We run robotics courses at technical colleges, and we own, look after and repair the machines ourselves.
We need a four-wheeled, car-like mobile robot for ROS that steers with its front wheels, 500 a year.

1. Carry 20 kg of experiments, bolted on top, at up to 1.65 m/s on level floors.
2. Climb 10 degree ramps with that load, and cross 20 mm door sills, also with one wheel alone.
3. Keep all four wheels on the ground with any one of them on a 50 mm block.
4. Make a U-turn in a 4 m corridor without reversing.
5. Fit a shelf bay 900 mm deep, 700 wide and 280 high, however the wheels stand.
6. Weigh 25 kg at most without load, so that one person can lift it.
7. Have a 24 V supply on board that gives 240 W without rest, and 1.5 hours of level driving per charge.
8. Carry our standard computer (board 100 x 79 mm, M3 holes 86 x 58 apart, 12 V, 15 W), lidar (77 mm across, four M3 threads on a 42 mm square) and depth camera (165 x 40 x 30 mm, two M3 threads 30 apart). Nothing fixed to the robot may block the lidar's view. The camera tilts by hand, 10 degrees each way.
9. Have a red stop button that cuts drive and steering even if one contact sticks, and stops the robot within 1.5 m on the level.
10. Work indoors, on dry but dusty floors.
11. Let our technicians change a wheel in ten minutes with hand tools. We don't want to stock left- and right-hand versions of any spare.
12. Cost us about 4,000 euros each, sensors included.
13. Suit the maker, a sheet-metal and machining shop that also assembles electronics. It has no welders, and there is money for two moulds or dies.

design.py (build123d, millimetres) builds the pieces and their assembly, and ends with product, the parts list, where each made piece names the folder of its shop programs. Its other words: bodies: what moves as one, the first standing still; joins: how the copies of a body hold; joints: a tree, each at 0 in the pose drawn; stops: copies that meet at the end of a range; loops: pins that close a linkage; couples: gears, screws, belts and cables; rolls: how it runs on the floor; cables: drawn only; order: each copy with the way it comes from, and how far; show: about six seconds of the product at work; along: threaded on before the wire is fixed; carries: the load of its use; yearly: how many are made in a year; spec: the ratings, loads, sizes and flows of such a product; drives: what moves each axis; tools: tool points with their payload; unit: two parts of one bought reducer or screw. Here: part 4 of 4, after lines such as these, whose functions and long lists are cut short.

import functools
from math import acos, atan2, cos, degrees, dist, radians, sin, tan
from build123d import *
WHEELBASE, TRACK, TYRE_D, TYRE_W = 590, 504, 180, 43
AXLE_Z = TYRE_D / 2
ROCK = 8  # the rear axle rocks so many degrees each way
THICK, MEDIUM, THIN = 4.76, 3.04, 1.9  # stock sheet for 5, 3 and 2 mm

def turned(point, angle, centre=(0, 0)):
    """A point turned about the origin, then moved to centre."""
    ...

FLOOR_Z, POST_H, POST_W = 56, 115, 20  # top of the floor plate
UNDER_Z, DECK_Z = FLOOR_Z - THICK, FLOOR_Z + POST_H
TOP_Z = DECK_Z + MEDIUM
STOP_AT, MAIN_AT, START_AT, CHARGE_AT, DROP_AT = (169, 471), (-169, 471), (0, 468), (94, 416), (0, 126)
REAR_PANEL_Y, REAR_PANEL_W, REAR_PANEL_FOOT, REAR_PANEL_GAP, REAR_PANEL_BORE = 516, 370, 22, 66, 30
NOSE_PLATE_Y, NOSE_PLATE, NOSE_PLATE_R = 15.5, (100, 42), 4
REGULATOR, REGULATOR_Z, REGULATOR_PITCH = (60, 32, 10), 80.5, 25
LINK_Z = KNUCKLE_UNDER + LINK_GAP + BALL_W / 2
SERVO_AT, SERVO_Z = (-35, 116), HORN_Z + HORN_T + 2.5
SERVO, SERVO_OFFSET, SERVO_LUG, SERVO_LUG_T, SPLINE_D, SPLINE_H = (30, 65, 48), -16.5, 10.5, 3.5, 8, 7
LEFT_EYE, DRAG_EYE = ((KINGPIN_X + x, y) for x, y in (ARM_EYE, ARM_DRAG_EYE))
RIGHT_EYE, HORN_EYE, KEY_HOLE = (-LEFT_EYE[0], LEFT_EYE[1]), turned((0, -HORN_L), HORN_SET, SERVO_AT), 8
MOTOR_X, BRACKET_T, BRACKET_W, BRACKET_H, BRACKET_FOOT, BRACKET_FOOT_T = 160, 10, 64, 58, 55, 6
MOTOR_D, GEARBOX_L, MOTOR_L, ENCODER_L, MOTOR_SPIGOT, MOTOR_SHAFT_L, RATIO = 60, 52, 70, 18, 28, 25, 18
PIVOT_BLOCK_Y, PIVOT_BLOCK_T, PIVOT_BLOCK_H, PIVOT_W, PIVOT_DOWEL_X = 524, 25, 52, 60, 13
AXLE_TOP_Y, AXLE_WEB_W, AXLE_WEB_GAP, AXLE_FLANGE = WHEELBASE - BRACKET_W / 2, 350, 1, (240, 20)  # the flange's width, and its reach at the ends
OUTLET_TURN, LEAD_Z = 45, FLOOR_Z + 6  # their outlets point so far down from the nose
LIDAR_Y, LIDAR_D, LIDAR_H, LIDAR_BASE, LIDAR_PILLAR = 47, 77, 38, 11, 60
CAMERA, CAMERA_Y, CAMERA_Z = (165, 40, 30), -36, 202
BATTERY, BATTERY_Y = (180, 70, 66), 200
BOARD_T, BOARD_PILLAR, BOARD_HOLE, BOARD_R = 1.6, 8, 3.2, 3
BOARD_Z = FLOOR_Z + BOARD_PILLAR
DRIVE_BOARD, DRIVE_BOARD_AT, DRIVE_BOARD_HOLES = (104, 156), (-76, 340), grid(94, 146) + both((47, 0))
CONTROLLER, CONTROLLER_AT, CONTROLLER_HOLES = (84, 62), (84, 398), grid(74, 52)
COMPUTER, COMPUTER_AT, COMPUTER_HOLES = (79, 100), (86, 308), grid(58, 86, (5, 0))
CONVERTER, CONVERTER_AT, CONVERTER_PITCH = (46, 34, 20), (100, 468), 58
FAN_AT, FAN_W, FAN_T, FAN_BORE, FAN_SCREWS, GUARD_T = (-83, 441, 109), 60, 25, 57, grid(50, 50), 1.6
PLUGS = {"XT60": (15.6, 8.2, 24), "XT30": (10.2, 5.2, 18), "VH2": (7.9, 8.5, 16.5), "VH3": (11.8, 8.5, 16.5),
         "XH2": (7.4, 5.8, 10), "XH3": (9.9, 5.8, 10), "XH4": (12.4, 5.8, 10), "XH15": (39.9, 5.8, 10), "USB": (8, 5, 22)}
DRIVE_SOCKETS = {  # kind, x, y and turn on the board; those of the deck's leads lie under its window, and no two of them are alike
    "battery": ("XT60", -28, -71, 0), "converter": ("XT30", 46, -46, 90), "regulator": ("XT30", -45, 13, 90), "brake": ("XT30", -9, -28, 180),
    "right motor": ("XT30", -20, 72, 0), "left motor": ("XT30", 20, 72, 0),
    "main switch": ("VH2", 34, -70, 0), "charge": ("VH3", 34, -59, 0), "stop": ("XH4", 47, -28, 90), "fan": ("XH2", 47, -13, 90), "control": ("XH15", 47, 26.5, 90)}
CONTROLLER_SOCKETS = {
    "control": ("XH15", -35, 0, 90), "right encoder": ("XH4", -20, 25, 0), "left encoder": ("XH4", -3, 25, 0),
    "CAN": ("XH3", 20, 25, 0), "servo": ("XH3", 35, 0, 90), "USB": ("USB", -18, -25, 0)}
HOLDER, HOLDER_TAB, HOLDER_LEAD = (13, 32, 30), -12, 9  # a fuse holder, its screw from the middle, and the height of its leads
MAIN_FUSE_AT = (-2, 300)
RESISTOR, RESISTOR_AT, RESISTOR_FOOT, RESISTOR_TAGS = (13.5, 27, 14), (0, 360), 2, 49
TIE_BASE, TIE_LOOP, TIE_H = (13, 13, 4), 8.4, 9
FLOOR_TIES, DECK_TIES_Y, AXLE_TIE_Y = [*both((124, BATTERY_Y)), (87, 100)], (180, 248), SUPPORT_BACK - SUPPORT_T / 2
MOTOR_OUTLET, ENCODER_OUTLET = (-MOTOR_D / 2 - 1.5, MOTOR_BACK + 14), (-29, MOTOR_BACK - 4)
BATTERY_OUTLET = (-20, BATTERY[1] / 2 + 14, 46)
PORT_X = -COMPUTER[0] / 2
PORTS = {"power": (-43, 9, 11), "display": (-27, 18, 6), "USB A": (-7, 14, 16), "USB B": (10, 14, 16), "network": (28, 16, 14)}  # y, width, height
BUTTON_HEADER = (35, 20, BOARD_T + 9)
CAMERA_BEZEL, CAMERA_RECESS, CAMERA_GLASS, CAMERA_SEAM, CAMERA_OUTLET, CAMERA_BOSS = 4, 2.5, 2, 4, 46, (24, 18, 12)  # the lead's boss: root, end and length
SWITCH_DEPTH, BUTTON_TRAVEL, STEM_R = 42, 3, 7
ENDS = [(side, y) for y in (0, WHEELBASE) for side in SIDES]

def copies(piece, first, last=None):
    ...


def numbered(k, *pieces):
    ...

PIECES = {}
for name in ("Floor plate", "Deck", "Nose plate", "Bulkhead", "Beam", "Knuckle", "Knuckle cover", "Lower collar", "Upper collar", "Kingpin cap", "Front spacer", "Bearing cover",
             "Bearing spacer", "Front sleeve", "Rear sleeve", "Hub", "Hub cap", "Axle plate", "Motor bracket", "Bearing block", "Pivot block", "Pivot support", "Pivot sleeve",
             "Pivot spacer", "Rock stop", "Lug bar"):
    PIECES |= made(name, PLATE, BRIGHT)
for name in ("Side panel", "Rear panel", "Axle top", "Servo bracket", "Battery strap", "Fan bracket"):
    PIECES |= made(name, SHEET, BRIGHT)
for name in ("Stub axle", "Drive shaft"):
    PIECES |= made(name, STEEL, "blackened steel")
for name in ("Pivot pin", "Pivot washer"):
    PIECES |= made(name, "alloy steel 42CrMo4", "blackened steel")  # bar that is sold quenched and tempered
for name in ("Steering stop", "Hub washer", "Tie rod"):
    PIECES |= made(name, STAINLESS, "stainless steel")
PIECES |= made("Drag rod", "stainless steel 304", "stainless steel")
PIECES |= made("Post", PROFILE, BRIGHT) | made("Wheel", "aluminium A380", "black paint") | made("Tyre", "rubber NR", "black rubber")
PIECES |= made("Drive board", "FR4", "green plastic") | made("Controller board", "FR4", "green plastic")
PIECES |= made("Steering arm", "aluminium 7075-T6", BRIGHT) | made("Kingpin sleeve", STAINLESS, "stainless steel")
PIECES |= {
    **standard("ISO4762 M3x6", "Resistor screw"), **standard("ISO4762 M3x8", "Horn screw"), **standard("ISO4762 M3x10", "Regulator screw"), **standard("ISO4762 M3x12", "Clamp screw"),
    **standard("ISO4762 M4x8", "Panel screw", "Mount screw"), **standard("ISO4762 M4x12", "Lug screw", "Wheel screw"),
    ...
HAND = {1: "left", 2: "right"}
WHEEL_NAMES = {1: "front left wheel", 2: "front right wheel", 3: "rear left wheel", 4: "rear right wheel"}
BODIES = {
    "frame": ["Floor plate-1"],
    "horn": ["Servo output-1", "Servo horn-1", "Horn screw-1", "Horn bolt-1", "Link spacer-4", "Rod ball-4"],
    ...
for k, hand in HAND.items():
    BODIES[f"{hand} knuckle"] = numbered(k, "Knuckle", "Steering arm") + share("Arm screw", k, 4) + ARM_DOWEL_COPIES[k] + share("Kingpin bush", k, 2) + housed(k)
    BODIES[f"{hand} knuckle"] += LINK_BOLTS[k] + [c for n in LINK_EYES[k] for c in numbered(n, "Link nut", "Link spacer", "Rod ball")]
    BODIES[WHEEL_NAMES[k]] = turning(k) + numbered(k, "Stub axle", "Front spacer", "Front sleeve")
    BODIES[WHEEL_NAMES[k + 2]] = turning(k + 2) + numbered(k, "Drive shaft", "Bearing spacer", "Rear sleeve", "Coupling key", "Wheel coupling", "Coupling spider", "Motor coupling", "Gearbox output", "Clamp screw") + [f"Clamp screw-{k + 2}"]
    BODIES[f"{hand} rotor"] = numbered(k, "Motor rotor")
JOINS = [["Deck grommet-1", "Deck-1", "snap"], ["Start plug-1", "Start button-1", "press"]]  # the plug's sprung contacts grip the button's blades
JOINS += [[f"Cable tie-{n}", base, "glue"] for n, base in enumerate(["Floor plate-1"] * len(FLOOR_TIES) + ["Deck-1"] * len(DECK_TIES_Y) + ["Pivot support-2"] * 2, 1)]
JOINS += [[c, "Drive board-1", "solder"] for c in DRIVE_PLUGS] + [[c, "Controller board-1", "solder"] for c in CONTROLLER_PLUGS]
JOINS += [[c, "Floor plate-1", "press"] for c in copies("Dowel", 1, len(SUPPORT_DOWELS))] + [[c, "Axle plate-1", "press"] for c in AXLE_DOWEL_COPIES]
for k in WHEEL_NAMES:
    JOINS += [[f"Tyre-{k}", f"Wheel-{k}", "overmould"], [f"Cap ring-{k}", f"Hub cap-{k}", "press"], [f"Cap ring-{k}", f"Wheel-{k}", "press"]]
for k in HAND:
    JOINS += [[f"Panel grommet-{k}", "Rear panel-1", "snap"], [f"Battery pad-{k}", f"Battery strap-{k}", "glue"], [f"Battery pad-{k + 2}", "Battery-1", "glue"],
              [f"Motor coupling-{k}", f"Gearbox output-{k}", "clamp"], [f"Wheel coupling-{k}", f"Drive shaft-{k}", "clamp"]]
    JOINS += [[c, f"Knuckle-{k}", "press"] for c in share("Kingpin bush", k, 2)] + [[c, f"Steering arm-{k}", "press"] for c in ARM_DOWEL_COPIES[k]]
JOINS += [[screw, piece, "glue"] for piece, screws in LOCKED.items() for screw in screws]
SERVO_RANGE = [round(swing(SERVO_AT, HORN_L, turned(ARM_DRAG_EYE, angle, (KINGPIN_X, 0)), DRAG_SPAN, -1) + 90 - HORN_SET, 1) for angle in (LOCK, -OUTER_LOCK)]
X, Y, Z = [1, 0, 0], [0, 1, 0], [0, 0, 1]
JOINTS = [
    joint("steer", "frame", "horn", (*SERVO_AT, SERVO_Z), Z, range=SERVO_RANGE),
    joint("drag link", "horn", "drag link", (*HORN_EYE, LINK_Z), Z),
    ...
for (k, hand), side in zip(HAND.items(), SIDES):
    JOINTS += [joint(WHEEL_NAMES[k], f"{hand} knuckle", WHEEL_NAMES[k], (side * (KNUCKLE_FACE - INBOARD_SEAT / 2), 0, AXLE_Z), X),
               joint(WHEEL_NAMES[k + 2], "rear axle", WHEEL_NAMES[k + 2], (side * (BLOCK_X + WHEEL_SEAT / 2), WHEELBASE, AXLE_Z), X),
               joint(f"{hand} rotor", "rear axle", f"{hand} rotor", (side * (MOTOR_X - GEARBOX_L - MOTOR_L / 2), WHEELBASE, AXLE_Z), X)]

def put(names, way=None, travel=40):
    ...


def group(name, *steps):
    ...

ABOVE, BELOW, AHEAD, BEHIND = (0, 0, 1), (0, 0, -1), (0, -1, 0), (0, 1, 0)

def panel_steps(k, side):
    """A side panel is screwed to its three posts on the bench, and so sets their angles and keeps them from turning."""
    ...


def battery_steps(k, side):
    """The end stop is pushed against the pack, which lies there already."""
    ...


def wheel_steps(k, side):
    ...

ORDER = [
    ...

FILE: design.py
    group("battery", put("Battery-1"), put("Battery pad-3", (1, 0, 0), 10), put("Battery pad-4", (-1, 0, 0), 10)), put("@battery", ABOVE, 100),
    *battery_steps(1, 1), *battery_steps(2, -1), put(copies("Sheet screw", 3, 6), ABOVE, 15), put(copies("Cable tie", 1, 3), ABOVE, 15),
    put(copies("Post", 1, 2), ABOVE, 110), put(copies("Post screw", 1, 2), BELOW, 20), *panel_steps(1, 1), *panel_steps(2, -1),
    group("deck", put("Deck-1"), put("Deck grommet-1", ABOVE, 10), put(copies("Cable tie", 4, 5), BELOW, 10),
          group("camera", put(["Camera-1", "Camera glass-1"]), put(["Hinge base-1", "Hinge leaf-1"], BELOW, 15), put(copies("Hinge screw", 5, 6), BELOW, 20)),
          put("@camera", ABOVE, 15), put(copies("Hinge screw", 1, 4), ABOVE, 50),
          group("lidar", put("Lidar-1"), put(copies("Lidar pillar", 1, 4), BELOW, 10)), put("@lidar", ABOVE, 60), put(copies("Lidar screw", 1, 4), BELOW, 15),
          put(["Stop switch-1", "Stop button-1"], ABOVE, 50), put(["Main switch-1", "Main button-1"], ABOVE, 50), put(copies("Switch nut", 1, 2), BELOW, 45),
          put(["Start button-1", "Charge socket-1"], ABOVE), put(["Start nut-1", "Charge nut-1"], BELOW), put("Start plug-1", BELOW, 10)),
    put("@deck", ABOVE, 60), put(copies("Deck washer", 1, 8), ABOVE, 10), put(copies("Post screw", 9, 16), ABOVE, 20),
    *[step for k, (side, _) in enumerate(ENDS, 1) for step in wheel_steps(k, side)],
]


# ---------------------------------------------------------------- harness
def lead(d, colour, leaves, *points, enters, ends=("frame",), starts="frame"):
    """A cable through the points; leaves and enters are its directions at the two ends, and ends the bodies of its last points."""
    ways = [leaves, *[((Vector(b) - Vector(a)).normalized() + (Vector(c) - Vector(b)).normalized()).normalized() for a, b, c in zip(points, points[1:], points[2:])], enters]
    bodies = [starts, *["frame"] * (len(points) - 1 - len(ends)), *ends]
    return {"d": d, "finish": f"{colour} rubber", "through": [[body, list(point), list(way)] for body, point, way in zip(bodies, points, ways)]}


def pair(d, leaves, *points, **more):
    """A red and a black lead that lie side by side, across x at both ends."""
    across = [Vector(X), *[(Vector(c) - Vector(a)).cross(Vector(Z)).normalized() for a, c in zip(points, points[2:])], Vector(X)]
    return [lead(d, colour, leaves, *[tuple(Vector(p) + way * side * 0.55 * d) for p, way in zip(points, across)], **more) for colour, side in (("red", 1), ("black", -1))]


def plug_top(board_at, socket, aside=0):
    kind, x, y, turn = socket
    return (*turned((aside, 0), turn, (board_at[0] + x, board_at[1] + y)), BOARD_Z + BOARD_T + PLUGS[kind][2])


def drive_plug(name, aside=0):
    return plug_top(DRIVE_BOARD_AT, DRIVE_SOCKETS[name], aside)


def controller_plug(name):
    return plug_top(CONTROLLER_AT, CONTROLLER_SOCKETS[name])


def port(name, height):
    return COMPUTER_AT[0] + PORT_X, COMPUTER_AT[1] + PORTS[name][0], BOARD_Z + BOARD_T + height


def battery_pole(outlet, aside=0):
    return outlet[0] + aside, BATTERY_Y + outlet[1], FLOOR_Z + outlet[2]


def terminal(switch):
    return *switch, TOP_Z - SWITCH_DEPTH


def holder_end(at, end):
    return at[0], at[1] + end * HOLDER[1] / 2, FLOOR_Z + HOLDER_LEAD


def resistor_tag(end):
    return RESISTOR_AT[0], RESISTOR_AT[1] + end * RESISTOR_TAGS / 2, FLOOR_Z + RESISTOR[2] / 2


def tied(x, y, z, way=1):
    """Straight through the loop of a tie, toward the tail or, with way -1, the nose."""
    return [(x, y - way * 6, z), (x, y + way * 6, z)]


def to_axle(side, up, outlet, bow):
    """Through the tie on the rear support and the panel's grommet, in a slack bow down to the notch in the axle top, and up to its outlet."""
    x, end, (y, z) = PIVOT_W / 2 + TIE_H, MOTOR_X + outlet[1], turned((outlet[0], 0), OUTLET_TURN, (WHEELBASE, AXLE_Z))
    return [*tied(side * x, AXLE_TIE_Y, AXLE_Z + up), (side * (x + 1), REAR_PANEL_Y + 4, AXLE_Z + up), (side * (end + bow), REAR_PANEL_Y + 20, 76 + 2 * up),
            (side * (end + 2), AXLE_TOP_Y - MEDIUM - 1, LEAD_Z), (side * end, y, z)]


TO_OUTLET = {"enters": (0, *turned((1, 0), OUTLET_TURN)), "ends": ["rear axle"] * 2}


def regulator_top(x):
    return x, NOSE_PLATE_Y + THICK + REGULATOR[2] / 2, REGULATOR_Z + REGULATOR[1] / 2


def drop(x):
    """Down through the deck's grommet, and back through the two ties under the deck."""
    return [(x, DROP_AT[1], TOP_Z + 6), (x, DROP_AT[1], DECK_Z - 4), (x, DROP_AT[1] + 6, DECK_Z - 17), (x, DROP_AT[1] + 22, DECK_Z - 21), *[p for y in DECK_TIES_Y for p in tied(x, y, DECK_Z - TIE_H)]]


RIGHTWARD, LEFTWARD = (-1, 0, 0), (1, 0, 0)
ALONG_FLOOR = [tied(*p, FLOOR_Z + TIE_H, -1) for p in FLOOR_TIES]
# Rails. 24 V: battery, 40 A fuse, drive board (4 mm2, XT60). Both motors at their limit, the servo and the computer draw 35 A for seconds, and 14 A as rated.
#   Through two stop relays in series (40 A each): two MOSFET H bridges to the motors (1.5 mm2, XT30), each 5.2 A rated; and, behind 5 A, the servo's regulator, 7.4 V 8 A.
#   Through a 5 A fuse and the main switch (1 mm2, VH): the computer's converter, 12 V 5 A; the board's own 12 V for the gates; 5 V 2 A for the controller, which makes 3.3 V;
#   and, each behind a 0.3 A resettable fuse, the fan and the stop button. The charge socket feeds the pack through a 5 A fuse of its own (1 mm2, VH).
#   The computer's USB ports give 5 V to lidar and camera, and carry the controller's serial link.
# Signals. Controller to drive board, in one 15-core lead: 5 V, four PWM lines, enable, three relays, the volts behind each stop contact and on the bridges, and both motors' current.
#   A shunt in each motor's lead shuts its bridge at 15 A, whatever the controller does; the controller allows that for 2 s, then 5.2 A.
#   Each encoder: 3.3 V, A, B and ground to a timer input. The start button goes to the computer's header.
#   Servo pulse: controller to regulator, and on with the 7.4 V in the servo's own lead.
# Stop. One closed contact of the button feeds the coil of the ARM relay, the other those of the RUN and PRIME relays; the controller reads both, and stays stopped if they differ.
#   PRIME charges the bridges through 22 ohm and a 0.2 A resettable fuse, by way of RUN's resting contact and ARM; then RUN closes, and PRIME drops.
#   The controller does that only on a new command after the button is released, and first closes ARM and PRIME each alone: volts on the bridges then show a welded contact.
#   With no current in the coils (stopped, switched off, fuse blown) ARM lays the brake resistor across the bridges: 7 A a motor at top speed, and a stop within a metre.
#   If ARM welds or its stop contact sticks, RUN and PRIME at rest do the same; so with any one contact stuck, a stop still cuts off motors and servo, and brakes.
#   That slows the robot but does not hold it: there is no holding brake, and it is parked on the level.
# Leads that are drawn single, other than those of battery and brake resistor, have two or more cores. Those of the deck unplug through its window.
CABLES = [
    lead(4, "red", BEHIND, battery_pole(BATTERY_OUTLET, 3.6), (-9, 266, 84), holder_end(MAIN_FUSE_AT, -1), enters=BEHIND),
    lead(4, "red", BEHIND, holder_end(MAIN_FUSE_AT, 1), (-6, 331, 82), (-18, 320, 112), (-56, 300, 124), (-92, 276, 114), drive_plug("battery", 3.6), enters=BELOW),
    lead(4, "black", BEHIND, battery_pole(BATTERY_OUTLET, -3.6), (-34, 262, 112), (-70, 262, 126), (-100, 266, 114), drive_plug("battery", -3.6), enters=BELOW),
    lead(4.5, "red", ABOVE, drive_plug("main switch"), (-52, 274, 99), (-78, 292, 101), (-104, 346, 114), (-124, 396, 122), (-140, 432, 104), (-156, 460, 98), terminal(MAIN_AT), enters=ABOVE),
    lead(2.6, "red", ABOVE, drive_plug("brake", 2.5), (-76, 322, 98), (-40, 342, 102), (-17, 356, 80), (-13, 386, 72), (-6, 397, 65), resistor_tag(1), enters=AHEAD),
    lead(2.6, "black", ABOVE, drive_plug("brake", -2.5), (-72, 315, 96), (-40, 320, 96), (-16, 321, 76), (-9, 325, 65), resistor_tag(-1), enters=BEHIND),
    *pair(2.6, ABOVE, drive_plug("right motor"), (-88, 416, 102), (-60, 426, 108), (-45, 448, 100), (-40, 478, 93), *to_axle(-1, 1.6, MOTOR_OUTLET, 8), **TO_OUTLET),
    *pair(2.6, ABOVE, drive_plug("left motor"), (-44, 416, 113), (-14, 440, 119), (24, 458, 108), (38, 480, 94), *to_axle(1, 1.6, MOTOR_OUTLET, 8), **TO_OUTLET),
    lead(3.5, "grey", ABOVE, controller_plug("right encoder"), (52, 412, 98), (10, 392, 108), (-28, 404, 98), (-36, 440, 86), (-38, 478, 87), *to_axle(-1, -1.6, ENCODER_OUTLET, 15), **TO_OUTLET),
    lead(3.5, "grey", ABOVE, controller_plug("left encoder"), (70, 434, 94), (46, 454, 88), (39, 480, 88), *to_axle(1, -1.6, ENCODER_OUTLET, 15), **TO_OUTLET),
    lead(4, "black", ABOVE, drive_plug("stop"), (-24, 326, 100), (20, 365, 122), (110, 436, 112), (155, 462, 100), terminal(STOP_AT), enters=ABOVE),
    *pair(1.4, ABOVE, drive_plug("fan"), (-36, 338, 90), (-46, 395, 90), (-50, 428, 74), (-68, 448, 64), (FAN_AT[0], FAN_AT[1] + 11, FAN_AT[2] - FAN_W / 2), enters=ABOVE),
    lead(5.5, "grey", ABOVE, drive_plug("control"), (-12, 370, 98), (32, 392, 98), controller_plug("control"), enters=BELOW),
    lead(3.5, "red", ABOVE, drive_plug("converter"), (-18, 303, 102), (20, 348, 112), (80, 408, 108), (89, 430, 84), (CONVERTER_AT[0] - 10, CONVERTER_AT[1] - CONVERTER[1] / 2, FLOOR_Z + 10), enters=BEHIND),
    lead(3.5, "black", AHEAD, (CONVERTER_AT[0] + 10, CONVERTER_AT[1] - CONVERTER[1] / 2, FLOOR_Z + 10), (110, 433, 75), (104, 414, 102), (60, 335, 108), (22, 292, 94), (20, 270, 76), port("power", 5.5), enters=LEFTWARD),
    lead(3.5, "red", ABOVE, drive_plug("regulator"), (-122, 334, 104), (-124, 280, 100), (-124, 232, 68), *ALONG_FLOOR[1], (-120, 166, 70), (-98, 110, 110), (-76, 56, 118), (-52, 30, 117), (-28, 25.5, 114), regulator_top(-20), enters=BELOW),
    lead(2.5, "black", ABOVE, controller_plug("servo"), (122, 382, 100), (132, 300, 96), (125, 232, 68), *ALONG_FLOOR[0], (120, 166, 70), (96, 110, 110), (64, 60, 121), (36, 38, 121), (18, 28, 114), regulator_top(15), enters=BELOW),
    lead(2.6, "orange", BEHIND, (SERVO_AT[0], SERVO_AT[1] + SERVO_OFFSET + SERVO[1] / 2, SERVO_Z + 40), (-26, 151, 122), (6, 150, 104), (62, 140, 78), (85, 121, 66), *ALONG_FLOOR[2], (87, 80, 60), (87, 46, 60), (87, 28, 70), (72, 25.5, 86),
         (REGULATOR[0] / 2, NOSE_PLATE_Y + THICK + REGULATOR[2] / 2, REGULATOR_Z + 4), enters=RIGHTWARD),
    lead(3.5, "black", RIGHTWARD, port("USB B", 4), (26, 330, 72), (28, 356, 92), (50, 371, 106), controller_plug("USB"), enters=BELOW),
    lead(4, "black", BEHIND, (0, LIDAR_Y + LIDAR_D / 2, TOP_Z + LIDAR_PILLAR + 5), (2, 112, 215), (2, 126, 197), *drop(2), (8, 278, 151), (18, 296, 104), (26, 301, 83), port("USB A", 12), enters=LEFTWARD),
    lead(4, "black", BEHIND, (CAMERA_OUTLET, CAMERA_Y + CAMERA[1] + CAMERA_BOSS[2], CAMERA_Z), (45, 44, 200), (37, 76, 193), (18, 100, 198), (1, 117, 196), *drop(-2), (2, 280, 151), (10, 299, 102), (20, 301, 76), port("USB A", 4), enters=LEFTWARD, starts="camera"),
    lead(2.5, "red", BELOW, (START_AT[0] + 6, START_AT[1] - 4, TOP_Z - 43), (18, 459, 105), (38, 448, 114), (60, 410, 126), (112, 342, 104), (COMPUTER_AT[0] + BUTTON_HEADER[0], COMPUTER_AT[1] + BUTTON_HEADER[1], BOARD_Z + BUTTON_HEADER[2]), enters=BELOW),
    lead(4.5, "black", ABOVE, drive_plug("charge"), (-36, 290, 108), (4, 340, 134), (58, 392, 122), (84, 410, 119), (*CHARGE_AT, TOP_Z - 20), enters=ABOVE),
]

PAYLOAD_KG = 20
product = {
    "name": "Ackermann ROS robot",
    "yearly": 500,
    "pieces": PIECES,
    "bodies": BODIES,
    "joins": JOINS,
    "joints": JOINTS,
    "loops": [{"between": ["drag link", "left knuckle"], "at": [*DRAG_EYE, LINK_Z], "axis": Z}, {"between": ["tie rod", "right knuckle"], "at": [*RIGHT_EYE, LINK_Z], "axis": Z}],
    "couples": [{"follows": f"{hand} rotor", "drive": WHEEL_NAMES[k + 2], "ratio": RATIO, "between": numbered(k, "Motor rotor", "Gearbox output"), "unit": True} for k, hand in HAND.items()],
    "stops": [{"joint": "rock", "at": -ROCK, "between": ["Rock buffer-1", "Axle plate-1"]}, {"joint": "rock", "at": ROCK, "between": ["Rock buffer-2", "Axle plate-1"]}],
    # 100 W at 3150 rpm through 18:1 at 81% gives 4.4 N m and 175 rpm, which is 1.65 m/s; the peak is at the bridges' limit of 15 A.
    # With the payload, rolling asks 0.5 N m of each wheel, a 10 degree slope 3.7, and steering at a standstill 2.0 of the servo, of which the kingpins' bushes take 0.6.
    # One front wheel on a 20 mm sill (84 N, 89 from its kingpin) asks 4.4 of the servo when running straight, and 4.8 at most in a turn.
    "drives": [*[{"joint": WHEEL_NAMES[k + 2], "by": numbered(k, "Motor", "Motor rotor"), "rated": 4.4, "peak": 12.5, "speed": 1050} for k in HAND],
               {"joint": "steer", "by": ["Servo-1", "Servo output-1"], "rated": 2, "peak": 5.9, "speed": 350}],
    "rolls": {"along": list(AHEAD), "wheels": [[name, f"Tyre-{k}"] for k, name in WHEEL_NAMES.items()]},
    "tools": [{"on": "Deck-1", "at": [0, 200, TOP_Z], "payload_kg": PAYLOAD_KG}],
    "carries": [{"on": ["Deck-1"], "newtons": 10 * PAYLOAD_KG}],
    "cables": CABLES,
    "order": ORDER,
    "show": [
        {"move": {"roll": 300}, "seconds": 1.2},
        {"move": {"roll": 450, "steer": SERVO_RANGE[0], "camera tilt": -12}, "seconds": 1},
        {"move": {"roll": 650, "steer": SERVO_RANGE[1], "camera tilt": 8}, "seconds": 1.4},
        {"move": {"roll": 750, "steer": 0, "camera tilt": 0}, "seconds": 0.8},
        {"move": {"roll": 950}, "seconds": 1},
        {"move": {"stop button": -BUTTON_TRAVEL}, "seconds": 0.6}],
    "spec": {
        "size": [570, 774, 272], "grams": 19500, "volts": 24, "watts": 240,
        # The servo stalled, a wheel at peak torque, and the axle at its stop with one wheel in the air.
        "loads": [{"joint": "steer", "newton_metres": 5.9}, {"joint": WHEEL_NAMES[3], "newton_metres": 12.5}, {"joint": "rock", "newton_metres": 49}]},
}
